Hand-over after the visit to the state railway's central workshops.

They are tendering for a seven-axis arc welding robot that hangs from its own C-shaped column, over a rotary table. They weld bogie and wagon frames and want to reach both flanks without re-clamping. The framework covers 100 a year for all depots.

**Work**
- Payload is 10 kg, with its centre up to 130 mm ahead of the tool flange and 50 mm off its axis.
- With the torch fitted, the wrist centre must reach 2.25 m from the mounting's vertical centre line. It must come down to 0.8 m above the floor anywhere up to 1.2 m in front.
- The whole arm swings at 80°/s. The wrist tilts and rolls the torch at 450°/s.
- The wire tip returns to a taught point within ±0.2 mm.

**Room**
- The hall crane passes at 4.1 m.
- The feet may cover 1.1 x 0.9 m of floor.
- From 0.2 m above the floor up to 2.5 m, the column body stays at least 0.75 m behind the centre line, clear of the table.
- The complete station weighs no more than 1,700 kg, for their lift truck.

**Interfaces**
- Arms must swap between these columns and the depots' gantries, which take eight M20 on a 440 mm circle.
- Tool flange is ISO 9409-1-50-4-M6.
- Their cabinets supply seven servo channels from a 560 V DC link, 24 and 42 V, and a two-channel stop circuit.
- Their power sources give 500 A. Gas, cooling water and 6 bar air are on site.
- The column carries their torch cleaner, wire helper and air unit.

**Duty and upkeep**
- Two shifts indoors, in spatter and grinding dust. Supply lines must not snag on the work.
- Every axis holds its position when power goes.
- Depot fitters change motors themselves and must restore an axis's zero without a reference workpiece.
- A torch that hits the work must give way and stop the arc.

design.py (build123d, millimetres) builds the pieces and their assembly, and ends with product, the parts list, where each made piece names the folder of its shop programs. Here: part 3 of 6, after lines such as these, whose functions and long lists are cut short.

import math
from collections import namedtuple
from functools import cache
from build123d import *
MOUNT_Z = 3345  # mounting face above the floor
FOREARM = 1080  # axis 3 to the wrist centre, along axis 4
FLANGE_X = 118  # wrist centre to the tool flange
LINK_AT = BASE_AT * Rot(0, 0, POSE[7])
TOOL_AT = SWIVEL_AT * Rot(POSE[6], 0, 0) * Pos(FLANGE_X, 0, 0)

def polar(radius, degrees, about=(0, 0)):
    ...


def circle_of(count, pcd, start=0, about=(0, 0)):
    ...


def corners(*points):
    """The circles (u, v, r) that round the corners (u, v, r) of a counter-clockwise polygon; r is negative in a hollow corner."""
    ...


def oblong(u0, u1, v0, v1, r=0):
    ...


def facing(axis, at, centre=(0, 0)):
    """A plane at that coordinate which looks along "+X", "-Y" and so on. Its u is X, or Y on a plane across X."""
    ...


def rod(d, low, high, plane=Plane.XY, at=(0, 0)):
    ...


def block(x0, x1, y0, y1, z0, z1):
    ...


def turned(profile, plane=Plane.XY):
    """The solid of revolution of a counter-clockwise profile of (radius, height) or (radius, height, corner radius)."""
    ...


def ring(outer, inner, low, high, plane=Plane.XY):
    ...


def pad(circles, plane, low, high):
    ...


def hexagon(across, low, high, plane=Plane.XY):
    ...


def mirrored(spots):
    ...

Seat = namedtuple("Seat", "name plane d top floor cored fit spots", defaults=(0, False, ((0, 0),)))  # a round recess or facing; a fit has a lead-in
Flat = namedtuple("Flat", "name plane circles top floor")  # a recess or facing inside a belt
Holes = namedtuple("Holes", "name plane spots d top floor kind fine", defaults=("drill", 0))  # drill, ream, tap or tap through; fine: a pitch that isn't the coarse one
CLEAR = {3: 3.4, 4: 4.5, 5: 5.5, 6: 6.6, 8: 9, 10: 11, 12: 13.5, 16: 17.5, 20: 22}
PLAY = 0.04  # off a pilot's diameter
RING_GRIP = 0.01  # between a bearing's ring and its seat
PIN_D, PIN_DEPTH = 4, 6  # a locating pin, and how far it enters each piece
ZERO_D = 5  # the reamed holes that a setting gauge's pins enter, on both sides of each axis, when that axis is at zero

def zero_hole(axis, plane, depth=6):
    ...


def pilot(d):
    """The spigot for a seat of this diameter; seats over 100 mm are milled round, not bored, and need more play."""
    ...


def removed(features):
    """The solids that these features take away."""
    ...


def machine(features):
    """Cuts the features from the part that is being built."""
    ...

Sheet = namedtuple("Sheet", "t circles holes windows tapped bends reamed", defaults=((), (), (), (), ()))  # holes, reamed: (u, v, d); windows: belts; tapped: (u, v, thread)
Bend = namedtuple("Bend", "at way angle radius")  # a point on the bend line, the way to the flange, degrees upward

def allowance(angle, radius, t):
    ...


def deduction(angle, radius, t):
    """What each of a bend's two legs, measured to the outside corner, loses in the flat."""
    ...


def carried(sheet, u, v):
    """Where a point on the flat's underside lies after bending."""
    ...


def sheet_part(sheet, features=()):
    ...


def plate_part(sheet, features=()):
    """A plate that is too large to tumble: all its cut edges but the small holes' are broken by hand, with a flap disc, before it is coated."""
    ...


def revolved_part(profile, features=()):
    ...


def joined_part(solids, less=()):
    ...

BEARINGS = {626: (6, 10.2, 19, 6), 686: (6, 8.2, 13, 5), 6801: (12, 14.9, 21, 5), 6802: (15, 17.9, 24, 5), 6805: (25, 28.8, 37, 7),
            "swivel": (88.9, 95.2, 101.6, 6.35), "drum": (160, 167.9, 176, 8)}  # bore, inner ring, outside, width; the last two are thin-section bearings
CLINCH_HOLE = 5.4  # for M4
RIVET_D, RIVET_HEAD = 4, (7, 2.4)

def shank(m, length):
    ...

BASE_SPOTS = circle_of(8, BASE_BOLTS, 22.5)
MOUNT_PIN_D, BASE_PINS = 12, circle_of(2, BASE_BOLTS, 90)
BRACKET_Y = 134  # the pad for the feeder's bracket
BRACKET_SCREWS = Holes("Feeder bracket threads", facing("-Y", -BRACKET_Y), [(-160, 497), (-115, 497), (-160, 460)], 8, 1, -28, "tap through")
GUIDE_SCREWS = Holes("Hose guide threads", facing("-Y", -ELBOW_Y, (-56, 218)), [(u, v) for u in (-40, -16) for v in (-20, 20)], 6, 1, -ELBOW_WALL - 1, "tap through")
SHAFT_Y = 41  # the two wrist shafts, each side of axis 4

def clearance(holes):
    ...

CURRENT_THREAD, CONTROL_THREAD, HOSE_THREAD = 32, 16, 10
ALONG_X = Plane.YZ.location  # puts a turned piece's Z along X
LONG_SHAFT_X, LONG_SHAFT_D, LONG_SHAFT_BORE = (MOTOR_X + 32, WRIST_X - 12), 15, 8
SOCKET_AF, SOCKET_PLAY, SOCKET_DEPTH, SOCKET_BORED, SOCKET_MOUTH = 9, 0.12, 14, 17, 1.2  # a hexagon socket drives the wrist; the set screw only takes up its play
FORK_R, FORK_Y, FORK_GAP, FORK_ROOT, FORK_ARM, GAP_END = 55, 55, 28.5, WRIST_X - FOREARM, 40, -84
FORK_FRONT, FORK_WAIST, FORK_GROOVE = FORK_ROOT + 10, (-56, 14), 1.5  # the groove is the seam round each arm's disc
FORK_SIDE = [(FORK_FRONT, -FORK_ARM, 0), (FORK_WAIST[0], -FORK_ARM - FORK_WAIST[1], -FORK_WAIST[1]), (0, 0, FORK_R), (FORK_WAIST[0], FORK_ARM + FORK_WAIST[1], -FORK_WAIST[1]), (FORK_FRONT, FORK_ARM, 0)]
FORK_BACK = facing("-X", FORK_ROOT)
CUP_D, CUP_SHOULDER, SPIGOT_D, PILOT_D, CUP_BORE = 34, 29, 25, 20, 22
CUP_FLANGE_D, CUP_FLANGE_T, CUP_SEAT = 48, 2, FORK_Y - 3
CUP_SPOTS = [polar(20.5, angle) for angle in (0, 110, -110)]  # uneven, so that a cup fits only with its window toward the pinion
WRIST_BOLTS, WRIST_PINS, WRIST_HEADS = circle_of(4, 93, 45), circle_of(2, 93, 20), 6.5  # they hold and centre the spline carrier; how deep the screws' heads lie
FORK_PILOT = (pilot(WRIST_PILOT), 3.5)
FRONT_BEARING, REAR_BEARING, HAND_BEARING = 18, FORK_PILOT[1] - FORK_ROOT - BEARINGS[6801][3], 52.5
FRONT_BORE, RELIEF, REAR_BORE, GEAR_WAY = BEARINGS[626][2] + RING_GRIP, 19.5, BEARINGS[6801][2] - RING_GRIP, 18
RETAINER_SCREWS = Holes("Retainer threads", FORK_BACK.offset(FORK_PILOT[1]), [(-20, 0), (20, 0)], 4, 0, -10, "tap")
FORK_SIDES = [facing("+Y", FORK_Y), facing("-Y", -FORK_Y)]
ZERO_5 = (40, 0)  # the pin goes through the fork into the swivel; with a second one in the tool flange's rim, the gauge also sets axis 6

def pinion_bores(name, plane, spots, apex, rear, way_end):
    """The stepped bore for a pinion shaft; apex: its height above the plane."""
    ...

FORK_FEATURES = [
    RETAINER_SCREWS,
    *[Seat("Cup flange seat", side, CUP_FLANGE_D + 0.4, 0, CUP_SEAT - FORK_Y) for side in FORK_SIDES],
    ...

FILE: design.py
FORK_SLOT = oblong(GAP_END, FORK_R + 25, -FORK_GAP, FORK_GAP, 10.5)
FORK_FLANGE = oblong(-FORK_Y, FORK_Y, -FORK_Y, FORK_Y, 9)
FORK_CHAMFER = 2.5  # on the two edges of the flange that the tool flange nears at the ends of axis 5
FORK_RELIEF = corners((FORK_FRONT + 1, FORK_Y - FORK_CHAMFER - 1), (FORK_FRONT + 1, FORK_Y + 1), (FORK_FRONT - FORK_CHAMFER - 1, FORK_Y + 1))
# It bears on the rear bearings' outer rings, and takes the mitre gears' thrust.
BEARING_RETAINER = Sheet(2, [(SHAFT_Y - 3, -12, 2), (SHAFT_Y, 0, -9), (SHAFT_Y - 3, 12, 2), (3 - SHAFT_Y, 12, 2), (-SHAFT_Y, 0, -9), (3 - SHAFT_Y, -12, 2)], clearance(RETAINER_SCREWS))


def make_bearing_retainer():
    return sheet_part(BEARING_RETAINER)


def make_wrist_fork():
    with BuildPart() as fork:
        add(pad(FORK_SIDE, Plane.XZ, -FORK_Y, FORK_Y))
        add(pad(FORK_FLANGE, Plane.YZ, FORK_ROOT, FORK_FRONT))
        add([pad(FORK_RELIEF, side, -2 * FORK_Y, 0) for side in FORK_SIDES], mode=Mode.SUBTRACT)
        add(rod(FORK_PILOT[0], 0, FORK_PILOT[1], FORK_BACK))
        add(pad(FORK_SLOT, Plane.XY, -FORK_Y, FORK_Y), mode=Mode.SUBTRACT)
        add([turned([(FORK_R, FORK_Y - FORK_GROOVE), (FORK_R + 2 * FORK_GROOVE, FORK_Y + FORK_GROOVE), (FORK_R - 2 * FORK_GROOVE, FORK_Y + FORK_GROOVE)], facing(side, 0)) for side in ("+Y", "-Y")], mode=Mode.SUBTRACT)
        machine(FORK_FEATURES)
    return fork.part


SWIVEL_R, SWIVEL_Y, SWIVEL_NOSE = FORK_R, 28, 60
SWIVEL_SIDE = [(0, 0, SWIVEL_R), (SWIVEL_NOSE - 2, -26, 2), (SWIVEL_NOSE - 2, 26, 2)]
REDUCER_6_PILOT, TRUNNION_END, PILOT_END = 28, 13, 22
# Axis 5 has the bare parts of a flat size 25 strain wave gear, 85 x 17, and a bearing of its own round them
REDUCER_5_Y, SPLINE_D, SPLINE_T = (11, 28), 85, 7
FLEXSPLINE_D, FLEXSPLINE_BOSS, FLEXSPLINE_BORE = 62, (40, 2), 24
SWIVEL_BEARING_Y = REDUCER_5_Y[0] + 1
FLEXSPLINE_SPOTS = [polar(16, angle) for angle in range(60, 301, 30)]  # three of the twelve holes lie over the hand shaft, and stay empty
FLEXSPLINE_SCREWS = Holes("Flexspline threads", facing("+Y", REDUCER_5_Y[0]), FLEXSPLINE_SPOTS, 4, 0, -10, "tap")
HAND_SPOTS = [(u, v) for u in (-21, 21) for v in (-21, 21)]
HAND_SCREWS = Holes("Reducer 6 threads", facing("+X", SWIVEL_NOSE), HAND_SPOTS, 4, 0, -9.5, "tap")
SWIVEL_FEATURES = [
    Seat("Swivel bearing seat", facing("+Y", SWIVEL_Y), BEARINGS["swivel"][2] + PLAY, 0, SWIVEL_BEARING_Y - SWIVEL_Y, 0, True),
    Seat("Flexspline face", facing("+Y", SWIVEL_Y), 97, SWIVEL_BEARING_Y - SWIVEL_Y, REDUCER_5_Y[0] - SWIVEL_Y),
    Seat("Flexspline pilot", facing("+Y", SWIVEL_Y), FLEXSPLINE_BORE, REDUCER_5_Y[0] - SWIVEL_Y, 6 - SWIVEL_Y, 0, True),
    FLEXSPLINE_SCREWS,
    Seat("Trunnion bearing seat", facing("-Y", -SWIVEL_Y), BEARINGS[6805][2] - RING_GRIP, 0, -7, 0, True),
    Seat("Trunnion clearance", facing("-Y", -SWIVEL_Y), 32, -7, TRUNNION_END - 0.5 - SWIVEL_Y),
    Seat("Gear room", facing("-Y", -SWIVEL_Y), 23, TRUNNION_END - 0.5 - SWIVEL_Y, -SWIVEL_Y - 7),
    Holes("Axis 5 zero hole", facing("-Y", -SWIVEL_Y), [ZERO_5], ZERO_D, 0, -8, "ream"),
    Seat("Reducer 6 pilot", facing("+X", SWIVEL_NOSE), REDUCER_6_PILOT, 0, -3, 0, True),
    *pinion_bores("Hand shaft", facing("+X", SWIVEL_NOSE), [(0, 0)], -SWIVEL_NOSE, HAND_BEARING, 4),
    HAND_SCREWS,
]


def make_swivel():
    with BuildPart() as swivel:
        add(pad(SWIVEL_SIDE, Plane.XZ, -SWIVEL_Y, SWIVEL_Y))
        machine(SWIVEL_FEATURES)
    return swivel.part


# The wrist's cups, shafts, gears and reducers; along its cross axis Z runs out from the wrist centre
LEFT, RIGHT = Plane((0, 0, 0), (1, 0, 0), (0, 1, 0)).location, Plane((0, 0, 0), (1, 0, 0), (0, -1, 0)).location
MITRE_TEETH, GEAR_SEAT, MITRE_BACK, SHIM_T = 16, 6.3, 12.5, 0.5  # a gear's hub, from the apex; the shim under it sets the backlash
HUB_BORE, SPINDLE_D, SLIDE_BORE = 6, 6.005, 6.02  # k5 in the gears and the bearings; the wave generators slide on, and a nut clamps each against a bearing's inner ring
KEY, LONG_KEY, KEYSEAT, KEYWAY = (2, 6), (2, 10), 1.2, 1  # DIN 6885 A for the gears and for the wave generators: width and length; depth in the shaft and in the hub
NUT_THREAD, NUT, THREAD_LENGTH, THREAD_RELIEF = 5, (8, 2.5), 5, (3.7, 1.2)  # a thin nut's width and height; the relief's diameter and width
# Where the four 686 bearings of the cross axis begin: under each outer gear, in the cap, and in the trunnion's tip.
CUP_BEARING, CAP_BEARING, TIP_BEARING = SHAFT_Y - MITRE_BACK - SHIM_T - BEARINGS[686][3], SHAFT_Y + 9.5, TRUNNION_END
CAP_SEAT = CUP_SEAT + CUP_FLANGE_T
CUP_WINDOW = Holes("Pinion window", facing("-X", -CUP_D / 2 - 0.5, (0, SHAFT_Y)), [(0, 0)], GEAR_WAY + 1, 0, -13, "flat drill")
CUP_HOLES = [Holes("Screw holes", Plane.XY, CUP_SPOTS, CLEAR[3], CAP_SEAT, CUP_SEAT), Holes("Jacking threads", Plane.XY, [polar(20.5, angle) for angle in (60, 240)], 3, CAP_SEAT, CUP_SEAT, "tap through")]
CAP_HOLES = CUP_HOLES[0]._replace(top=CAP_SEAT + CUP_FLANGE_T, floor=CAP_SEAT)


def cup_profile(end, spigot, second_bearing):
    """The cup with a second bearing is the trunnion; a collar on it holds the swivel's ball bearing."""
    r, bore, step = (CUP_D - PLAY / 2) / 2, (BEARINGS[686][2] - RING_GRIP) / 2, SHAFT_Y - 10
    inner_end = [(5.5, end + BEARINGS[686][3]), (bore, end + BEARINGS[686][3]), (bore, end + 0.3), (bore + 0.3, end)] if second_bearing else [(5.5, end)]
    collar = [(spigot / 2, SWIVEL_Y), (spigot / 2 + 1.5, SWIVEL_Y), (spigot / 2 + 1.5, CUP_SHOULDER)] if second_bearing else [(spigot / 2, CUP_SHOULDER)]
    outside = [(spigot / 2 - 0.5, end), (spigot / 2, end + 0.5), *collar, (r - 0.5, CUP_SHOULDER), (r, CUP_SHOULDER + 0.5), (r, CUP_SEAT), (CUP_FLANGE_D / 2, CUP_SEAT), (CUP_FLANGE_D / 2, CAP_SEAT)]
    inside = [(CUP_BORE / 2 + 0.4, CAP_SEAT), (CUP_BORE / 2, CAP_SEAT - 0.4), (CUP_BORE / 2, step), (7.5, step), (7.5, CUP_SHOULDER), (bore, CUP_BEARING + BEARINGS[686][3]), (bore, CUP_BEARING), (5.5, CUP_BEARING)]
    return [*outside, *inside, *inner_end]


def cap_for_wrist():
    r, bore, top, floor = (CUP_BORE - PLAY / 2) / 2, (BEARINGS[686][2] + RING_GRIP) / 2, CAP_SEAT + CUP_FLANGE_T, CAP_BEARING + BEARINGS[686][3]
    inside = [(0, floor + 0.7), (5.5, floor + 0.7), (5.5, floor), (bore, floor), (bore, CAP_BEARING + 0.3), (bore + 0.3, CAP_BEARING)]
    return [*inside, (r - 0.3, CAP_BEARING), (r, CAP_BEARING + 0.3), (r, CAP_SEAT), (CUP_FLANGE_D / 2, CAP_SEAT), (CUP_FLANGE_D / 2, top), (13, top), (13, top + 1.2), (12.2, top + 2), (0, top + 2)]


# The trunnion carries the floating bearing of axis 5, so its spigot is a g6 push fit in the inner ring
TRUNNION, PILOT_CUP, WRIST_CAP = cup_profile(TRUNNION_END, SPIGOT_D - RING_GRIP, True), cup_profile(PILOT_END, PILOT_D, False), cap_for_wrist()
SPACER_BORE, SPACER_D = 6.1, 9.5
BEARING_SPACER = [(SPACER_BORE / 2, MITRE_BACK), (SPACER_D / 2, MITRE_BACK), (SPACER_D / 2, FRONT_BEARING), (SPACER_BORE / 2, FRONT_BEARING)]  # between a pinion and its front bearing


def make_trunnion():
    return revolved_part(TRUNNION, [CUP_WINDOW, *CUP_HOLES])


def make_pilot_cup():
    return revolved_part(PILOT_CUP, [CUP_WINDOW, *CUP_HOLES])


def make_wrist_cap():
    return revolved_part(WRIST_CAP, [CAP_HOLES])


def make_bearing_spacer():
    return revolved_part(BEARING_SPACER)


def key_outline(key):
    width, length = key
    return [(0, way * (length - width) / 2, width / 2) for way in (-1, 1)]


def keyseat(z, key=KEY):
    """On +X, with its middle at that height."""
    return Flat("Keyseat", facing("+X", HUB_BORE / 2, (0, z)), key_outline(key), 0.1, -KEYSEAT)


def keyway(low, high):
    return block(0, HUB_BORE / 2 + KEYWAY, -KEY[0] / 2, KEY[0] / 2, low, high)


@cache
def make_parallel_key(key):
    return joined_part([pad(key_outline(key), Plane.XY, -KEYSEAT, key[0] - KEYSEAT)])


@cache
def make_mitre_gear():
    """Module 1, with the apex of its pitch cone at the origin and a tooth on +X."""
    pitch, back = MITRE_TEETH / 2, MITRE_TEETH / 2 * math.sqrt(2)
    base = back * math.cos(math.radians(20))
    involute = lambda r: math.tan(math.acos(base / r)) - math.acos(base / r)

    def flank(r, tooth, side, z):
        half = (math.pi / 2 - 0.12) / (2 * back) + involute(back) - involute(max(r, base))
        return (*polar(r / math.sqrt(2) * z / (pitch - (r - back) / math.sqrt(2)), 360 * tooth / MITRE_TEETH + side * math.degrees(half) * math.sqrt(2)), z)

    radii = (back - 1.25, base, back, back + 1)
    rims = [Wire.make_polygon([flank(r, k, side, z) for k in range(MITRE_TEETH) for side in (-1, 1) for r in radii[::-side]]) for z in (4.5, MITRE_BACK + 1)]
    with BuildPart() as gear:
        add(Solid.make_loft(rims, ruled=True))
        add(turned([(HUB_BORE / 2, GEAR_SEAT), (5.1, GEAR_SEAT), (6.4, 5), (8.9, 7.1), (6.5, 9.5), (6.5, MITRE_BACK), (HUB_BORE / 2, MITRE_BACK)]), mode=Mode.INTERSECT)
        add(keyway(0, MITRE_BACK), mode=Mode.SUBTRACT)
    return gear.part


def spindle_profile(steps, stock=0):
    """A shaft of steps (diameter, from, to), chamfered at both ends; those in GROUND get the stock."""
    steps = [(d / 2 + stock * (d in GROUND), a, b) for d, a, b in steps]
    (r0, start, _), (r1, _, end) = steps[0], steps[-1]
    flanks = [point for r, a, b in steps for point in ((r, a), (r, b))]
    return [(0, start), (r0 - 0.3 - stock, start), (r0, start + 0.3 + stock), *flanks[1:-1], (r1, end - 0.3 - stock), (r1 - 0.3 - stock, end), (0, end)]


def pinion_steps(rear, end):
    """From the tip through the gear and the front bearing to the end of the rear bearing's seat."""
    collar = FRONT_BEARING + BEARINGS[626][3]
    return [(SPINDLE_D, SHAFT_TIP, collar), (SPACER_D, collar, collar + 1), (14, collar + 1, rear), (REAR_SEAT_D, rear, end)]


SHAFT_TIP, REAR_SEAT_D, COLLAR_D = 5, 12.005, 8
GROUND = (SPINDLE_D, REAR_SEAT_D)
OUTER_GEAR, GEAR_KEY = SHAFT_Y - GEAR_SEAT, (GEAR_SEAT + MITRE_BACK) / 2  # the outer gear's face on a cross shaft; a key's middle, from its gear's apex
STUB_AF, STUB_START, STUB_END = SOCKET_AF - SOCKET_PLAY, REAR_BEARING + BEARINGS[6801][3] + 0.5, FOREARM - LONG_SHAFT_X[1] + SOCKET_DEPTH - 0.5
GENERATOR_5, GENERATOR_6 = (10.5, CUP_BEARING - SHIM_T), (HAND_BEARING + BEARINGS[6801][3], 72)  # the wave generators' hubs; each stands 0.5 mm past its seat
THREAD_5, THREAD_6 = GENERATOR_5[0] + 0.5, GENERATOR_6[1] - 0.5  # where the shafts' threaded ends begin
RELIEF_5, RELIEF_6 = (THREAD_5 - THREAD_RELIEF[1], THREAD_5), (THREAD_6, THREAD_6 + THREAD_RELIEF[1])
CROSS_SHAFT_5 = [(NUT_THREAD, THREAD_5 - THREAD_LENGTH, THREAD_5), (SPINDLE_D, THREAD_5, OUTER_GEAR), (COLLAR_D, OUTER_GEAR, CAP_BEARING), (SPINDLE_D, CAP_BEARING, CAP_BEARING + BEARINGS[686][3])]
CROSS_SHAFT_6 = [(SPINDLE_D, SHAFT_TIP, OUTER_GEAR), (COLLAR_D, OUTER_GEAR, OUTER_GEAR + 2)]
HAND_SHAFT = [*pinion_steps(HAND_BEARING, GENERATOR_6[0] - 0.5), (SPINDLE_D, GENERATOR_6[0] - 0.5, THREAD_6), (NUT_THREAD, THREAD_6, THREAD_6 + THREAD_LENGTH)]
PINION_SHAFT = [*pinion_steps(REAR_BEARING, STUB_START), (10.5, STUB_START, STUB_END)]
CROSS_KEYS_5, CROSS_KEYS_6 = [keyseat(SHAFT_Y - GEAR_KEY), keyseat(16.7, LONG_KEY)], [keyseat(SHAFT_Y - GEAR_KEY), keyseat(GEAR_KEY)]
HAND_KEYS, PINION_KEYS = [keyseat(GEAR_KEY), keyseat(65, LONG_KEY)], [keyseat(GEAR_KEY)]
STUB_FLATS, STUB_LENGTH = corners(*circle_of(6, STUB_AF / math.cos(math.pi / 6))), 18


def threaded_spindle(steps, keys, relief):
    with BuildPart() as shaft:
        add(revolved_part(spindle_profile(steps), keys))
        add(ring(NUT_THREAD + 0.5, THREAD_RELIEF[0], *relief), mode=Mode.SUBTRACT)
    return shaft.part


def make_cross_shaft_5():
    return threaded_spindle(CROSS_SHAFT_5, CROSS_KEYS_5, RELIEF_5)


def make_cross_shaft_6():
    return revolved_part(spindle_profile(CROSS_SHAFT_6), CROSS_KEYS_6)


def make_hand_shaft():
    return threaded_spindle(HAND_SHAFT, HAND_KEYS, RELIEF_6)


def pinion_shaft_profile(stock=0):
    """Its stub ends in a cone that finds the long shaft's socket."""
    r = PINION_SHAFT[-1][0] / 2
    return [*spindle_profile(PINION_SHAFT, stock)[:-3], (r, STUB_END - 3), (r - 2.5, STUB_END), (0, STUB_END)]


def make_pinion_shaft():
    with BuildPart() as shaft:
        add(turned(pinion_shaft_profile()))
        add(rod(REAR_SEAT_D, STUB_END - STUB_LENGTH, STUB_END) - pad(STUB_FLATS, Plane.XY, STUB_START, STUB_END), mode=Mode.SUBTRACT)
        machine(PINION_KEYS)
    return shaft.part


WRIST_RATIO = 50
SPLINE_Y, BOSS_Y, CLAMP_T = REDUCER_5_Y[1] - SPLINE_T, REDUCER_5_Y[0] + FLEXSPLINE_BOSS[1], 1.5
SPLINE_THREADS = Holes("Threads", facing("-Z", SPLINE_Y), circle_of(12, 75, 15), 3, 0, -SPLINE_T, "tap through")
SPLINE_HEADS = 4  # the carrier's thickness under the heads of their screws
CARRIER_BORE, CARRIER_SEAT, CARRIER_SHOULDER = FLEXSPLINE_D / 2 + 2, (BEARINGS["swivel"][0] + RING_GRIP) / 2, SWIVEL_BEARING_Y + BEARINGS["swivel"][3]
CARRIER_R = BEARINGS["swivel"][2] / 2 - 0.3  # a narrow gap to the swivel keeps spatter off the bearing's seal
SPLINE_CARRIER = [(CARRIER_BORE, SWIVEL_BEARING_Y), (CARRIER_SEAT - 0.5, SWIVEL_BEARING_Y), (CARRIER_SEAT, SWIVEL_BEARING_Y + 0.5), (CARRIER_SEAT, CARRIER_SHOULDER), (47, CARRIER_SHOULDER), (47, CARRIER_SHOULDER + 0.5), (CARRIER_R, CARRIER_SHOULDER + 0.5),
                  (CARRIER_R, FORK_GAP), (SPLINE_D / 2 + 0.4, FORK_GAP), (SPLINE_D / 2, FORK_GAP - 0.4), (SPLINE_D / 2, SPLINE_Y), (CARRIER_BORE, SPLINE_Y)]
CARRIER_FEATURES = [
    Holes("Fork threads", facing("+Z", FORK_GAP), WRIST_BOLTS, 4, 0, -6.2, "tap"),
    Holes("Pin holes", facing("+Z", FORK_GAP), WRIST_PINS, PIN_D, 0, -PIN_DEPTH - 1, "ream"),
    Holes("Counterbores", SPLINE_THREADS.plane, SPLINE_THREADS.spots, 6, SPLINE_Y - SWIVEL_BEARING_Y, SPLINE_HEADS, "flat drill"),
    Holes("Screw holes", SPLINE_THREADS.plane, SPLINE_THREADS.spots, CLEAR[3], SPLINE_HEADS, 0),
]
CLAMP_PILOT = (FLEXSPLINE_BORE - PLAY / 2) / 2  # it centres the flexspline in the swivel
FLEXSPLINE_CLAMP = [(9, 9.5), (CLAMP_PILOT - 0.3, 9.5), (CLAMP_PILOT, 9.8), (CLAMP_PILOT, BOSS_Y), (FLEXSPLINE_BOSS[0] / 2, BOSS_Y), (FLEXSPLINE_BOSS[0] / 2, BOSS_Y + CLAMP_T), (9, BOSS_Y + CLAMP_T)]
FLEXSPLINE_HOLES = Holes("Screw holes", Plane.XY, FLEXSPLINE_SPOTS, CLEAR[4], BOSS_Y + CLAMP_T, REDUCER_5_Y[0])
OUTPUT_6_X = 102
REDUCER_6_THREADS = Holes("Threads", facing("+Z", OUTPUT_6_X), circle_of(4, 22, 45), 4, 0, -10, "tap")
FLANGE_PIN = (0, 11)


def make_spline_carrier():
    return revolved_part(SPLINE_CARRIER, CARRIER_FEATURES)


def make_flexspline_clamp():
    return revolved_part(FLEXSPLINE_CLAMP, [FLEXSPLINE_HOLES])


def make_reducer_5_output():
    """The flexspline: a thin cup on a boss."""
    (low, high), r, boss, bore = REDUCER_5_Y, FLEXSPLINE_D / 2, FLEXSPLINE_BOSS[0] / 2, FLEXSPLINE_BORE / 2
    profile = [(bore, low), (boss, low), (boss, low + 0.8), (r, low + 0.8, 1), (r, high - 0.5), (r - 0.5, high - 0.5), (r - 0.5, low + 1.3, 0.5), (boss, low + 1.3), (boss, BOSS_Y), (bore, BOSS_Y)]
    return revolved_part(profile, [FLEXSPLINE_HOLES._replace(spots=circle_of(12, 32))])


def make_reducer_5_case():
    """The circular spline."""
    with BuildPart() as spline:
        add(ring(pilot(SPLINE_D), FLEXSPLINE_D + 0.1, SPLINE_Y, REDUCER_5_Y[1]))
        machine([SPLINE_THREADS])
    return spline.part


def make_reducer_5_input():
    """The wave generator, with its own flexible bearing; it is dished round the pilot cup."""
    (low, high), r, bore, dish, top = GENERATOR_5, FLEXSPLINE_D / 2 - 0.55, SLIDE_BORE / 2, PILOT_D / 2 + 1, REDUCER_5_Y[1] - 0.5
    profile = [(bore, low), (7, low), (7, SPLINE_Y - 1.5), (dish + 4, SPLINE_Y - 1.5), (dish + 4, SPLINE_Y), (r, SPLINE_Y), (r, top), (dish, top), (dish, high - 1), (5, high - 1), (5, high), (bore + 0.3, high), (bore, high - 0.3)]
    return joined_part([turned(profile)], [keyway(low, high)])


def make_reducer_6_case():
    body = [rod(pilot(REDUCER_6_PILOT), SWIVEL_NOSE - 2.5, SWIVEL_NOSE), pad(oblong(-27, 27, -27, 27, 5), Plane.XY, SWIVEL_NOSE, SWIVEL_NOSE + 6), rod(50, SWIVEL_NOSE + 6, OUTPUT_6_X - 8)]
    return joined_part(body, [rod(17, 50, SWIVEL_NOSE - 1.5), rod(14.1, 50, 70), rod(40.1, SWIVEL_NOSE + 7, OUTPUT_6_X), *(rod(CLEAR[4], SWIVEL_NOSE, SWIVEL_NOSE + 6, at=s) for s in HAND_SPOTS)])


def make_reducer_6_output():
    r, low = 20 - PLAY / 2, SWIVEL_NOSE + 7.1
    return revolved_part([(7.05, low), (r, low), (r, OUTPUT_6_X), (7.05, OUTPUT_6_X)], [REDUCER_6_THREADS, Holes("Pin hole", REDUCER_6_THREADS.plane, [FLANGE_PIN], PIN_D, 0, -PIN_DEPTH)])


def make_reducer_6_input():
    return joined_part([ring(14, SLIDE_BORE, *GENERATOR_6)], [keyway(*GENERATOR_6)])


# ISO 9409-1-50-4-M6
TOOL_D, TOOL_PILOT, TOOL_PILOT_DEPTH, TOOL_SPOTS, TOOL_PIN = 63, 31.5, 10, circle_of(4, 50, 45), [(0, 25)]
TOOL_FLANGE = [(0, OUTPUT_6_X), (20, OUTPUT_6_X), (20, OUTPUT_6_X - 4.5), (20.5, OUTPUT_6_X - 5), (23, OUTPUT_6_X - 5), (23, FLANGE_X - 14, 1), (TOOL_D / 2, FLANGE_X - 14), (TOOL_D / 2, FLANGE_X - 0.5), (TOOL_D / 2 - 0.5, FLANGE_X),
               (TOOL_PILOT / 2 + 0.5, FLANGE_X), (TOOL_PILOT / 2, FLANGE_X - 0.5), (TOOL_PILOT / 2, FLANGE_X - TOOL_PILOT_DEPTH), (0, FLANGE_X - TOOL_PILOT_DEPTH)]
TOOL_FEATURES = [
    Holes("Tool threads", facing("+Z", FLANGE_X), TOOL_SPOTS, 6, 0, -9.5, "tap"),
    Holes("Tool pin hole", facing("+Z", FLANGE_X), TOOL_PIN, 6, 0, -6, "ream"),
    Holes("Screw holes", facing("+Z", FLANGE_X - TOOL_PILOT_DEPTH), REDUCER_6_THREADS.spots, CLEAR[4], 0, -6),
    Holes("Pin hole", facing("+Z", FLANGE_X - TOOL_PILOT_DEPTH), [FLANGE_PIN], PIN_D, 0, -7, "ream"),
]
FLANGE_ZERO = zero_hole(6, facing("-X", -TOOL_D / 2, (0, FLANGE_X - 7)))


def make_tool_flange():
    return revolved_part(TOOL_FLANGE, [*TOOL_FEATURES, FLANGE_ZERO])


# ---------------------------------------------------------------- torch
EXTENSION, EXTENSION_NECK, EXTENSION_FLANGES = 86, 30, (8, 12)
# The collision sensor's base is screwed to the extension. Its housing, which carries the torch, is sprung onto a ball on that base, and opens a contact as it tilts or is pushed toward the base.
SENSOR_BASE, SENSOR_FLANGE, SENSOR_LENGTH, SENSOR_BALL, SENSOR_TILT = 10, (22, 36), 99, (30, 34), 7  # heights over the extension; the ball's diameter and height; degrees
SENSOR_PIN = polar(25, 22.5)
SENSOR_ROOM = (31, 91)  # for the spring behind the ball: its diameter, and its end over the extension
TORCH_EXTENSION = [(9, -5), ((TOOL_PILOT - PLAY) / 2 - 0.5, -5), ((TOOL_PILOT - PLAY) / 2, -4.5), ((TOOL_PILOT - PLAY) / 2, 0), (TOOL_D / 2, 0), (TOOL_D / 2, EXTENSION_FLANGES[0]),
                   (EXTENSION_NECK / 2, EXTENSION_FLANGES[0]), (EXTENSION_NECK / 2, EXTENSION - EXTENSION_FLANGES[1]), (TOOL_D / 2, EXTENSION - EXTENSION_FLANGES[1]), (TOOL_D / 2, EXTENSION),
                   (TOOL_PILOT / 2 + 0.5, EXTENSION), (TOOL_PILOT / 2, EXTENSION - 0.5), (TOOL_PILOT / 2, EXTENSION - 5), (9, EXTENSION - 5)]
SENSOR_SCREWS = Holes("Sensor threads", facing("+Z", EXTENSION), circle_of(4, 50), 6, 0, -12, "tap through")
EXTENSION_FEATURES = [
    SENSOR_SCREWS,
    Holes("Sensor pin hole", facing("+Z", EXTENSION), [SENSOR_PIN], PIN_D, 0, -PIN_DEPTH - 1, "ream"),
    Holes("Driver access", facing("+Z", EXTENSION), TOOL_SPOTS, 7, 0, -12),
    Holes("Screw holes", facing("-Z", 0), TOOL_SPOTS, CLEAR[6], 0, -8),
    Holes("Pin hole", facing("-Z", 0), mirrored(TOOL_PIN), 6, 0, -8, "ream"),
]
HOLDER_SCREWS = Holes("Holder threads", facing("+Z", SENSOR_FLANGE[1]), circle_of(4, 76, 45), 4, 0, -9, "tap")
HOLDER_T, HOLDER_REACH, TORCH_THREAD = 8, 180, 36
HOLDER_PINS, TORCH_PINS = [(0, -38), (0, 38)], [(0, -22.5), (0, 22.5)]  # a round pin and a diamond pin clock the holder on the sensor, and the torch in the holder
TORCH_HOLDER = Sheet(HOLDER_T, [(0, 0, 44), (52, -32, -12), (HOLDER_REACH - 38, -30, -10), (HOLDER_REACH, 0, 30), (HOLDER_REACH - 38, 30, -10), (52, 32, -12)], [(0, 0, 64.5), *clearance(HOLDER_SCREWS), (HOLDER_REACH, 0, TORCH_THREAD + 0.5)],
                     bends=[Bend((64, 0), (1, 0), 78, 10), Bend((132, 0), (1, 0), -61, 10)], reamed=[*((u, v, PIN_D) for u, v in HOLDER_PINS), *((HOLDER_REACH + u, v, PIN_D) for u, v in TORCH_PINS)])
SENSOR_AT = TOOL_AT * ALONG_X * Pos(0, 0, EXTENSION)
HOLDER_AT = SENSOR_AT * Pos(0, 0, SENSOR_FLANGE[1]) * Rot(0, 0, 90)
TORCH_AT = HOLDER_AT * carried(TORCH_HOLDER, HOLDER_REACH, 0)
NECK, NECK_BEND, NECK_R, NOZZLE = 385, 50, 45, 70
NOZZLE_AT = TORCH_AT * Pos(-NECK_R, 0, NECK) * Rot(0, -NECK_BEND, 0) * Pos(NECK_R, 0, 0)
TORCH_TAIL, TORCH_NOSE, NECK_SEAT, CLAMP_NUT, UNION_NUT = -135, 42, 14, 8, 18  # along the torch, from the holder


def make_torch_extension():
    return revolved_part(TORCH_EXTENSION, EXTENSION_FEATURES)


def make_collision_sensor():
    (ball, centre), r = SENSOR_BALL, (TOOL_PILOT - PLAY) / 2
    with BuildPart() as base:
        add(turned([(0, -4), (r - 0.5, -4), (r, -3.5), (r, 0), (TOOL_D / 2, 0), (TOOL_D / 2, SENSOR_BASE), (ball / 3, SENSOR_BASE), (ball / 3, centre), (0, centre)]))
        with Locations((0, 0, centre)):
            Sphere(ball / 2)
        machine([Holes("Screw holes", Plane.XY, SENSOR_SCREWS.spots, CLEAR[6], SENSOR_BASE, 0), Holes("Pin hole", Plane.XY, [SENSOR_PIN], PIN_D, PIN_DEPTH, 0)])
    return base.part


def make_sensor_housing():
    (low, high), (ball, centre) = SENSOR_FLANGE, SENSOR_BALL
    mouth = ball / 3 + (centre - low) * math.tan(math.radians(SENSOR_TILT)) + 0.1
    with BuildPart() as housing:
        add(turned([(mouth, low), (41, low), (43, low + 2), (43, high), (32, high), (32, SENSOR_LENGTH - 1), (31, SENSOR_LENGTH), (0, SENSOR_LENGTH), (0, centre), (mouth, centre)]))
        with Locations((0, 0, centre)):
            Sphere(ball / 2 + 0.03, mode=Mode.SUBTRACT)
        add(rod(SENSOR_ROOM[0], centre, SENSOR_ROOM[1]), mode=Mode.SUBTRACT)
        machine([HOLDER_SCREWS, Holes("Screw ways", Plane.XY, SENSOR_SCREWS.spots, 11, SENSOR_LENGTH, low), Holes("Pin holes", HOLDER_SCREWS.plane, [(-v, u) for u, v in HOLDER_PINS], PIN_D, 0, -PIN_DEPTH)])
    return housing.part


def make_sensor_spring():
    """It presses its seat onto the ball, and lets the housing give way along its axis by at least 6 mm. There the flange meets the sensor screws' heads if it has turned on the ball; otherwise they enter their screw ways."""
    (ball, centre), (room, end) = SENSOR_BALL, SENSOR_ROOM
    coils = [(r, z + dz) for z in range(centre + 22, end, 7) for r, dz in ((12, 0), (15, 1.5), (15, 5.5))]
    return joined_part([rod(room - 0.1, centre + 6, centre + 23), turned([(10, centre + 22), *coils, (12, end), (10, end)])], [Pos(0, 0, centre) * Solid.make_sphere(ball / 2 + 0.03)])


def make_torch_holder():
    return sheet_part(TORCH_HOLDER)


def neck_key(play=0):
    return block(9, 14 + play, -2 - play, 2 + play, TORCH_NOSE - 10 - play, TORCH_NOSE)


def make_torch_body():
    r = TORCH_THREAD / 2
    body = turned([(0, -32), (21, -32), (23, -10), (27, -8), (27, 0), (r, 0), (r, TORCH_NOSE), (10, TORCH_NOSE), (10, NECK_SEAT), (0, NECK_SEAT)])
    return joined_part([body], [neck_key(0.01), *(rod(PIN_D, -PIN_DEPTH, 0, at=s) for s in TORCH_PINS)])


def make_torch_clamp_nut():
    return joined_part([ring(50, TORCH_THREAD, 0, CLAMP_NUT)], [rod(5, 0, CLAMP_NUT, at=s) for s in circle_of(4, 50)])


def make_torch_handle():
    ribs = [(r - k / 8, -60 - 5 * k - dz) for k in range(14, -1, -1) for r, dz in ((18, 2.5), (20.5, 0))]
    return revolved_part([(0, TORCH_TAIL), (16.5, TORCH_TAIL), *ribs, (22, -58), (22, -32), (0, -32)])


def make_torch_nut():
    shoulder = TORCH_NOSE + 4 - UNION_NUT
    body = turned([(TORCH_THREAD / 2, 0), (23, 0), (23, shoulder - 2), (17, shoulder + 16), (10.5, shoulder + 16), (10.5, shoulder), (TORCH_THREAD / 2, shoulder)])
    return joined_part([body], [rod(5, 4, 36, at=s) for s in circle_of(10, 48)])


def make_torch_neck():
    bend = Solid.revolve(Face(Wire.make_circle(10, Plane.XY.offset(NECK))), NECK_BEND, Axis((-NECK_R, 0, NECK), (0, -1, 0)))
    return joined_part([rod(20, NECK_SEAT, NECK), rod(28, TORCH_NOSE, TORCH_NOSE + 4), neck_key(), bend])


def make_gas_nozzle():
    return revolved_part([(0, 0), (12.5, 0), (12.5, NOZZLE - 22), (9.5, NOZZLE), (8, NOZZLE), (10.5, NOZZLE - 22), (10.5, 20), (4, 20), (4, NOZZLE - 8), (2.5, NOZZLE - 2), (0, NOZZLE - 2)])


GUIDE = Plane((-14, -196, 230), (0.89, 0, -0.46), Vector(0.46, -0.135, 0.89))  # the hose guide's ring; its spring hangs along Z
GUIDE_SPRING = 400
STOP_COLLAR = GUIDE.location * Pos(-15, 0, GUIDE_SPRING + 145) * Rot(0, -20, 0)  # clamped on the torch cable, well beyond the spring's end ring

def make_hose_guide():
    foot = GUIDE_SCREWS.plane
    elbow, towards = foot.from_local_coords((0, 0, 40)), GUIDE.from_local_coords((0, 38, 0))
    stem = [rod(18, 6, 40, foot), Pos(elbow) * Solid.make_sphere(11), Solid.make_cylinder(8, (towards - elbow).length, Plane(elbow, z_dir=towards - elbow))]
    collar = turned([(24, -16), (36, -16), (45, -8), (45, 8), (36, 16), (24, 16)], GUIDE)
    return joined_part([pad(oblong(-48, 14, -28, 28, 5), foot, 0, 6), *stem, collar], [rod(CLEAR[6], 0, 6, foot, s) for s in GUIDE_SCREWS.spots])


def make_guide_spring():
    coils = [(r, z + dz) for z in range(20, GUIDE_SPRING, 10) for r, dz in ((22, 0), (25, 3), (25, 7))]
    return revolved_part([(20, -12), (24, -12), (24, 17), *coils, (22, GUIDE_SPRING), (29, GUIDE_SPRING), (29, GUIDE_SPRING + 6), (20, GUIDE_SPRING + 6)])


def make_stop_collar():
    """Its bore is 1 mm under the cable's jacket, which it squeezes."""
    return revolved_part([(14.5, -10), (20, -10), (21, -4), (30, -4, 2), (30, 4, 2), (21, 4), (20, 10), (14.5, 10)])


# ---------------------------------------------------------------- wire feeder
FEEDER_TILT, TRAY_T, CASE_T, INSULATOR = 53, 6, 2, 15
FEEDER_L, FEEDER_W, FEEDER_H = 330, 196, 188
TRAY = Pos(-6, -291, 579) * Rot(0, -FEEDER_TILT, 0)  # underside of the bracket's tray
FEET = [(u, v) for u in (-95, 125) for v in (-62, 62)]
TRAY_R = 8
TRAY_INNER = -BRACKET_Y - TRAY.position.Y - deduction(90, TRAY_R, TRAY_T)  # bend line of the flange on the link
TRAY_OUTER = -106


def on_flange(x, z):
    """Where a point of the link's side lies in the bracket's flat."""
    point = (TRAY.inverse() * Pos(x, -BRACKET_Y, z)).position
    return (point.X, TRAY_INNER + point.Z - deduction(90, TRAY_R, TRAY_T))


FEEDER_BRACKET = Sheet(TRAY_T, corners((-125, TRAY_OUTER - 38, 5), (180, TRAY_OUTER - 38, 5), (180, 110, 8), (-10, TRAY_INNER - 16, 8), (-10, TRAY_INNER + 40, 8), (-130, TRAY_INNER + 98, 10), (-208, TRAY_INNER + 98, 10), (-208, TRAY_INNER + 30, 10), (-125, TRAY_INNER + 22, 6)),
                       [(*on_flange(*s), CLEAR[8]) for s in BRACKET_SCREWS.spots], [oblong(u, u + 50, v - 4, v + 4, 3.5) for u in (-60, 10) for v in (88, 106)], [(u, v, 6) for u, v in FEET],
                       [Bend((0, TRAY_INNER), (0, 1), 90, TRAY_R), Bend((0, TRAY_OUTER), (0, -1), -90, TRAY_R)])
CASE_AT = LINK_AT * TRAY * Pos(0, 0, TRAY_T + INSULATOR)
CASE_LOSS = deduction(90, CASE_T, CASE_T)
CASE_U, CASE_V, CASE_SIDE = FEEDER_L / 2 - CASE_LOSS, FEEDER_W / 2 - CASE_LOSS, 150
WIRE_Z, WIRE_V = 150, 0  # the wire's line through the feeder
DRIVE_SCREWS = Holes("Drive threads", facing("-Z", 0), [(u, v) for u in (-60, 60) for v in (-30, 30)], 6, 0, -9, "tap")
FITTING_SPOTS = [(-52, 60), (0, 60), (52, 60)]  # gas and cooling water on both end walls: across, height
AIR_SPOT = (-52, 25)  # the blow-out air, on the supply end
CONTROL_SPOT = (52, 110)  # the leads of the wire drive, its encoder, the gas valve and the collision sensor
CURRENT_SPOT = (-58, WIRE_Z)  # the welding current's socket, on the supply end
VALVE_AT = (0, -70)
VALVE_SCREWS = Holes("Valve threads", facing("-Z", 0), [(-14, 0), (14, 0)], 4, 0, -8, "tap")
LID_SPOTS, LID_SCREW_Z = (-80, 80), 138  # along the case: the hinges on its outer side, and the thumb screws on its inner side
HINGE_Z, HINGE_T, HINGE_HALF, HINGE_LEAF, HINGE_SEAT = CASE_SIDE + 1, 6, 20, 21, 3.5
HINGE_SPOTS = [(-11, 13), (11, 13)]  # a leaf's screws: along the pin, and from it


# Each end wall has a lip along its top, and a tab on each edge that is riveted inside the side wall
CASE_LIP, CASE_TAB, TAB_Z, TAB_PLAY = 16, 24, (20, 146), 0.05
RIVET_U, RIVET_Z = FEEDER_L / 2 - 16, (35, 120)
TAB_V, LIP_U = FEEDER_W / 2 - CASE_T - TAB_PLAY - CASE_LOSS, CASE_U + FEEDER_H - 2 * CASE_LOSS  # their bend lines
GUIDE_TUBE, TUBE_SCREWS = 12, Holes("Guide tube threads", facing("+Z", WIRE_Z - CASE_T - INSULATOR), [(-84, 0), (84, 0)], 6, 12, 5, "tap through")


def on_end_wall(way, v, z):
    return (way * (CASE_U + z - CASE_LOSS), v)


def case_blank():
    u, v, high, low = CASE_U - 5, TAB_V - 2.5, LIP_U + CASE_LIP - CASE_LOSS, CASE_V + CASE_SIDE - CASE_LOSS
    (foot, _), (head, _), tip = *(on_end_wall(1, 0, z) for z in TAB_Z), TAB_V + CASE_TAB - CASE_LOSS
    quarter = [(high, v, 4), (head, v), (head, tip, 4), (foot, tip, 4), (foot, v), (u, v), (u, low, 4)]
    return corners(*quarter, *[(-p[0], *p[1:]) for p in quarter[::-1]], *[(-p[0], -p[1], *p[2:]) for p in quarter], *[(p[0], -p[1], *p[2:]) for p in quarter[::-1]])


def on_side_wall(way, u, z):
    return (u, way * (CASE_V + z - CASE_LOSS))


def rivet_holes(end, side, z):
    return [(*on_side_wall(side, end * RIVET_U, z), RIVET_D + 0.1), (*on_end_wall(end, side * (TAB_V + FEEDER_L / 2 - RIVET_U - CASE_LOSS), z), RIVET_D + 0.1)]


CASE_RIVETS = [(end, side, z) for side in (1, -1) for end in (1, -1) for z in RIVET_Z]
END_BENDS, SIDE_BENDS = [Bend((way * CASE_U, 0), (way, 0), 90, CASE_T) for way in (1, -1)], [Bend((0, way * CASE_V), (0, way), 90, CASE_T) for way in (1, -1)]
TAB_BENDS = [Bend(on_end_wall(end, side * TAB_V, sum(TAB_Z) / 2), (0, side), 90, CASE_T) for end in (1, -1) for side in (1, -1)]
LIP_BENDS = [Bend((way * LIP_U, 0), (way, 0), 90, CASE_T) for way in (1, -1)]
FEEDER_CASE = Sheet(CASE_T, case_blank(), [
    *(hole for rivet in CASE_RIVETS for hole in rivet_holes(*rivet)),
    *((u, v, CLEAR[6]) for u, v in (*FEET, *DRIVE_SCREWS.spots)), *((VALVE_AT[0] + u, VALVE_AT[1] + v, CLEAR[4]) for u, v in VALVE_SCREWS.spots),
    *((*on_end_wall(way, *s), d + 0.5) for way in (-1, 1) for s, d in (((WIRE_V, WIRE_Z), 32), (CONTROL_SPOT, CONTROL_THREAD), *((s, 10) for s in FITTING_SPOTS))),
    (*on_end_wall(-1, *CURRENT_SPOT), 32.5), (*on_end_wall(-1, *AIR_SPOT), 10.5),
    *((*on_side_wall(1, u, LID_SCREW_Z), CLINCH_HOLE) for u in LID_SPOTS), *((*on_side_wall(-1, u + du, HINGE_Z - dz), CLINCH_HOLE) for u in LID_SPOTS for du, dz in HINGE_SPOTS)], (), (),
    [*END_BENDS, *SIDE_BENDS, *TAB_BENDS, *LIP_BENDS])
LID_V, LID_R, LID_TOP = (-FEEDER_W / 2, FEEDER_W / 2 + CASE_T), 4, FEEDER_H + 3  # flush with the outer side, and lapped over the inner side
LID_LOSS = deduction(90, LID_R, CASE_T)
WINDOW = (-25, 65, -55, 5)


def on_lid_leg(way, u, z):
    return (u, LID_V[way > 0] + way * (LID_TOP + CASE_T - z - 2 * LID_LOSS))


def lid_blank():
    """The inner leg is slotted for the thumb screws, which are only slackened and stay in the case."""
    half, (_, outer), (_, inner), (_, screw) = FEEDER_L / 2 + 3, on_lid_leg(-1, 0, HINGE_Z + 1), on_lid_leg(1, 0, LID_SCREW_Z - 8), on_lid_leg(1, 0, LID_SCREW_Z + 4)
    slots = [point for u in LID_SPOTS[::-1] for point in ((u + 2.5, inner, 1), (u + 2.5, screw, 2), (u - 2.5, screw, 2), (u - 2.5, inner, 1))]
    return corners((-half, outer, 6), (half, outer, 6), (half, inner, 6), *slots, (-half, inner, 6))


FEEDER_LID = Sheet(CASE_T, lid_blank(), [(*on_lid_leg(-1, u + du, HINGE_Z + dz), CLINCH_HOLE) for u in LID_SPOTS for du, dz in HINGE_SPOTS], [oblong(*WINDOW, 4)], (),
                   [Bend((0, v - way * LID_LOSS), (0, way), -90, LID_R) for way, v in zip((-1, 1), LID_V)])
FEEDER_WINDOW = Sheet(2, oblong(WINDOW[0] - 8, WINDOW[1] + 8, WINDOW[2] - 8, WINDOW[3] + 8, 6))
INSULATOR_THREADS = [{"male": True, "d": 6, "pitch": 1, "from": (0, 0, 0), "to": (0, 0, -TRAY_T)}, {"male": False, "d": 6, "pitch": 1, "from": (0, 0, INSULATOR), "to": (0, 0, INSULATOR - 10)}]


def make_feeder_bracket():
    return plate_part(FEEDER_BRACKET)


def make_feeder_case():  # its edges are brushed, and drawn square
    return sheet_part(FEEDER_CASE)


def make_feeder_lid():
    return plate_part(FEEDER_LID)


def make_feeder_window():
    return sheet_part(FEEDER_WINDOW)


def make_insulator():
    return joined_part([hexagon(20, 0, INSULATOR), rod(6, -TRAY_T, 0)], [rod(6, INSULATOR - 10, INSULATOR)])


def hinge_leaf(way, knuckles, gaps):
    """The pin lies along X in the plane of the leaves' faces, so that they meet at 180 degrees."""
    pin, spots = facing("+X", 0, (0, HINGE_T)), [(u, way * v) for u, v in HINGE_SPOTS]
    leaf = pad(oblong(-HINGE_HALF, HINGE_HALF, *sorted((way * 0.5, way * HINGE_LEAF)), 2), Plane.XY, 0, HINGE_T)
    holes = [rod(d, low, HINGE_T, at=s) for s in spots for d, low in ((CLEAR[4], 0), (8.2, HINGE_SEAT))]
    return joined_part([leaf, *(rod(10, *span, pin) for span in knuckles)], [*(rod(10.6, *span, pin) for span in gaps), *holes])


def make_hinge_case_leaf():
    leaf = hinge_leaf(-1, [(-HINGE_HALF, -8), (8, HINGE_HALF)], [(-8, 8)])
    return joined_part([leaf, rod(4, -8, 8, facing("+X", 0, (0, HINGE_T)))])


def make_hinge_lid_leaf():
    leaf = hinge_leaf(1, [(-7.95, 7.95)], [(-HINGE_HALF, -7.95), (7.95, HINGE_HALF)])
    return joined_part([leaf], [rod(4.02, -8, 8, facing("+X", 0, (0, HINGE_T)))])


def make_thumb_screw():
    """DIN 464 M4 x 10"""
    return revolved_part([*shank(4, 10), (4, 0), (4, 6), (7.5, 6), (8, 6.5), (8, 9), (7.5, 9.5), (0, 9.5)])


VALVE_PORTS, VALVE_COIL = [(-34, 0, 34), (-34, 0, 14), (34, 0, 34)], (0, 0, 78)  # gas in, air in, and out to the torch


def make_gas_valve():
    """The shielding gas solenoid, and the check valves that keep gas and blow-out air apart."""
    ports = [rod(11, 0, abs(x), facing("+X" if x > 0 else "-X", 0, (y, z))) for x, y, z in VALVE_PORTS]
    return joined_part([pad(oblong(-22, 22, -14, 14, 3), Plane.XY, 0, 44), rod(26, 44, VALVE_COIL[2]), *ports], removed([VALVE_SCREWS]))


def make_wire_drive():
    """Four feed rolls round a drive gear, two pressure adjusters, and the geared motor behind the plate. It is live, and stands on insulators.
    A block at each end clamps the guide tube of the inlet or of the torch socket, so that the wire's thrust stays in the drive."""
    across, z = Plane.XZ, WIRE_Z - CASE_T - INSULATOR
    body = [block(-72, 72, -40, 40, 0, 12), block(-72, 72, 10, 26, 12, z + 30), rod(64, -88, -26, across, (0, z - 78)), rod(40, -10, 4, across, (0, z - 50))]
    rolls = [rod(30, -10, 8, across, (u, z + dz)) for u in (-30, 30) for dz in (-15.5, 15.5)]
    adjusters = [rod(12, z - 10, z + 34, at=(u, 6)) for u in (-62, 62)]
    guides = [block(*sorted((way * 70, way * 92)), -10, 26, z - 11, z + 12) for way in (1, -1)]
    bores = [rod(d, start, 92, facing(side, 0, (WIRE_V, z))) for side in ("+X", "-X") for d, start in ((GUIDE_TUBE + 0.1, 75), (3, 70))]
    return joined_part([*body, *rolls, *adjusters, *guides], [*bores, *removed([DRIVE_SCREWS, TUBE_SCREWS])])


def make_torch_socket():
    return joined_part([rod(32, -16, 0), turned([(0, 0), (24, 0), (24, 30), (19, 56), (0, 56)]), rod(GUIDE_TUBE, -88, -16)])


def make_wire_inlet():
    return joined_part([rod(32, -16, 0), hexagon(38, 0, 8), rod(22, 8, 36), rod(GUIDE_TUBE, -88, -16)])


def make_current_socket():
    return joined_part([rod(32, -16, 0), hexagon(38, 0, 8), turned([(0, 8), (18, 8), (18, 30), (13, 45), (0, 45)]), rod(21, -28, -16)])


def make_hose_fitting():
    return joined_part([rod(HOSE_THREAD, -10, 0), hexagon(15, 0, 7), rod(13, 7, 26)], [rod(5, -10, 26)])


def make_control_socket():
    return joined_part([rod(CONTROL_THREAD, -12, 0), hexagon(22, 0, 4), rod(21, 4, 18), rod(15, 18, 26)])


# ---------------------------------------------------------------- column
PLATE, PLATE_R, HALF_WIDTH, LIP = 10, 15, 255, 7
FRONT_X, REAR_X, FOOT_T, SOFFIT_Z, ROOF_Z = -860, -1578, 30, MOUNT_Z + 20, 3680
KNEE, THROAT, TIP, BROW, CROWN, NAPE = (FRONT_X, 2750), (-542, SOFFIT_Z), (340, SOFFIT_Z), (19, ROOF_Z), (-868, ROOF_Z), (REAR_X, 2997)
SEAM_X, HEAD_X = -420, (-350, 316)
INNER = HALF_WIDTH - PLATE
FOOT_HOLE, SIGHT_HOLE, CONDUIT_HOLE = (-1205, 185, 170), (-1205, 1848, 55), (-950, 3105, 90)
DIAPHRAGM_Z = (700, 1340, 2150, 2650)

# Where the fittings are screwed to the side plates: (x, z).
BLANK_AT, HELPER_AT, AIR_AT, TANK_AT, TRUNK_X, KNOB_AT = (-1117, 887), (-1400, 1845), (-1340, 490), (-300, 3550), -1340, (-1372, 1435)
NOZZLE_TIP = (NOZZLE_AT * Pos(0, 0, NOZZLE)).position
CLEANER_AT = (round(NOZZLE_TIP.X), round(NOZZLE_TIP.Z) - 12)
BLANK_SPOTS = [(u, v) for u in (-72, 72) for v in (-48, 48)]
HELPER_SPOTS = [(-152, 110), (-152, -120), (132, 135), (132, -135)]
AIR_SPOTS = [(70, -14), (100, 14)]
TANK_SPOTS, TANK_CENTRE = [(22, -70), (22, 70)], (-72, 82)
TANK_HOSE = (TANK_AT[0] + TANK_CENTRE[0], TANK_AT[1] - 150)
CLEANER_SPOTS = [(-235, -50), (-235, -300), (-130, 20)]
TRUNK_Z = (300, 820)
BOTTLE_AT = (-1490, 315)
KNOB_SPOTS = [(0, -26), (0, 26)]
EARTH_AT, TANK_HOLE, THROAT_HOLE_D = (-1085, 75), 25, 190


def around(at, spots, thread):
    return [(at[0] + u, at[1] + v, thread) for u, v in spots]


LOWER_SIDE = corners((REAR_X, FOOT_T), (FRONT_X, FOOT_T), KNEE, NAPE)
HEAD_SIDE = corners((SEAM_X, SOFFIT_Z), TIP, (*BROW, PLATE_R), (SEAM_X, ROOF_Z))
FEED_SIDE_PLATE = Sheet(PLATE, LOWER_SIDE, [FOOT_HOLE, SIGHT_HOLE], (), [*around(BLANK_AT, BLANK_SPOTS, 6), *around(HELPER_AT, HELPER_SPOTS, 8), *around(AIR_AT, AIR_SPOTS, 6), (*EARTH_AT, 8)])
CLEANER_SIDE_PLATE = Sheet(PLATE, LOWER_SIDE, [FOOT_HOLE, SIGHT_HOLE], (), [*around(CLEANER_AT, CLEANER_SPOTS, 8), *((TRUNK_X, z, 6) for z in TRUNK_Z), *around(KNOB_AT, KNOB_SPOTS, 6)])
KNEE_PLATE = Sheet(PLATE, corners(NAPE, KNEE, (*THROAT, PLATE_R), (SEAM_X, SOFFIT_Z), (SEAM_X, ROOF_Z), (*CROWN, PLATE_R)), [CONDUIT_HOLE])
HEAD_SIDE_PLATE = Sheet(PLATE, HEAD_SIDE)
TANK_SIDE_PLATE = Sheet(PLATE, HEAD_SIDE, [(*TANK_HOSE, TANK_HOLE)], (), around(TANK_AT, TANK_SPOTS, 8))
DUCT_Z, DUCT_HALF, DUCT_LENGTH, DUCT_T, DUCT_SPOTS = 120, 145, 525, 3, [(-122, 165), (122, 165)]
FRONT_PLATE = Sheet(PLATE, oblong(-INNER, INNER, FOOT_T, KNEE[1]), (), [oblong(-100, 100, 55, 105, 20)], [(u, v, 6) for u, v in DUCT_SPOTS])
REAR_PLATE = Sheet(PLATE, oblong(-HALF_WIDTH - LIP, HALF_WIDTH + LIP, FOOT_T, NAPE[1]))
DIAPHRAGM = Sheet(PLATE, corners(*[(u, v) for u, v in ((REAR_X + 25, -INNER), (FRONT_X - PLATE - 25, -INNER), (FRONT_X - PLATE, 25 - INNER), (FRONT_X - PLATE, INNER - 25), (FRONT_X - PLATE - 25, INNER), (REAR_X + 25, INNER), (REAR_X, INNER - 25), (REAR_X, 25 - INNER))]),
                  (), [oblong(REAR_X + 110, FRONT_X - 120, -145, 145, 100)])


def strip(path, half, holes=()):
    """A plate that is bent along a path (x, z) of its inner face, and its place."""
    legs = [Vector(b) - Vector(a) for a, b in zip(path, path[1:])]
    length, bends = 0, []
    for leg, following in zip(legs, legs[1:]):
        angle = leg.get_angle(following)
        loss = PLATE_R * math.tan(math.radians(angle) / 2) - allowance(angle, PLATE_R, PLATE) / 2
        length += leg.length - loss
        bends.append(Bend((length, 0), (1, 0), -angle, PLATE_R))
        length -= loss
    first = legs[0]
    return Sheet(PLATE, oblong(0, length + legs[-1].length, -half, half), holes, (), (), bends), Plane((path[0][0], 0, path[0][1]), (first.X, 0, first.Y), (-first.Y, 0, first.X)).location


THROAT_HOLE = 415
THROAT_PLATE, THROAT_AT = strip((KNEE, THROAT, (HEAD_X[0], SOFFIT_Z)), INNER, [(THROAT_HOLE, 0, THROAT_HOLE_D)])
ROOF_PLATE, ROOF_AT = strip((NAPE, CROWN, BROW, TIP), HALF_WIDTH + LIP)
HEAD_STUDS = [(292, -213), (292, 0), (292, 213), (-312, -213), (-312, 213)]
HEAD_PINS = [(292, 106), (-312, -106)]
# The adapter is faced on both sides. The head plate stands proud of the side plates, and is faced after welding.
ADAPTER_T, ADAPTER_STOCK, HEAD_STOCK = 19.2, 0.4, 2
HEAD_Z = MOUNT_Z + ADAPTER_T
HEAD_PLATE = Sheet(25, oblong(*HEAD_X, -INNER, INNER), (), (), [(u, v, 20) for u, v in HEAD_STUDS])
HEAD_T = HEAD_PLATE.t - HEAD_STOCK
HEAD_FACE = Flat("Face", facing("-Z", HEAD_STOCK), oblong(HEAD_X[0] - 1, HEAD_X[1] + 1, -INNER - 1, INNER + 1), HEAD_STOCK, 0)
HEAD_PIN_HOLES = Holes("Pin holes", HEAD_FACE.plane, mirrored(HEAD_PINS), MOUNT_PIN_D, 0, -MOUNT_PIN_D - 1, "ream")
ADAPTER_PLATE = Sheet(ADAPTER_T + 2 * ADAPTER_STOCK, oblong(HEAD_X[0] + 5, HEAD_X[1] + 10, -HALF_WIDTH + 3, HALF_WIDTH - 3, 6), [(u, v, CLEAR[20]) for u, v in HEAD_STUDS], (), [(u, v, 20) for u, v in BASE_SPOTS])
ADAPTER_FACES = [facing("-Z", ADAPTER_STOCK), facing("+Z", ADAPTER_STOCK + ADAPTER_T)]
ADAPTER_PINS = [Holes("Pin holes", face, spots, MOUNT_PIN_D, 0, -MOUNT_PIN_D - 1, "ream") for face, spots in zip(ADAPTER_FACES, (BASE_PINS, HEAD_PINS))]
FOOT_AT = (-1205, 290)
ANCHORS, LEVELLERS = [(u, 28) for u in (-435, -368, 0, 368, 435)], [(u, -32) for u in (-435, 435)]
FOOT_PLATE = Sheet(FOOT_T, oblong(-475, 475, -85, 85, 8), [(u, v, 24) for u, v in ANCHORS], (), [(u, v, 20) for u, v in LEVELLERS])
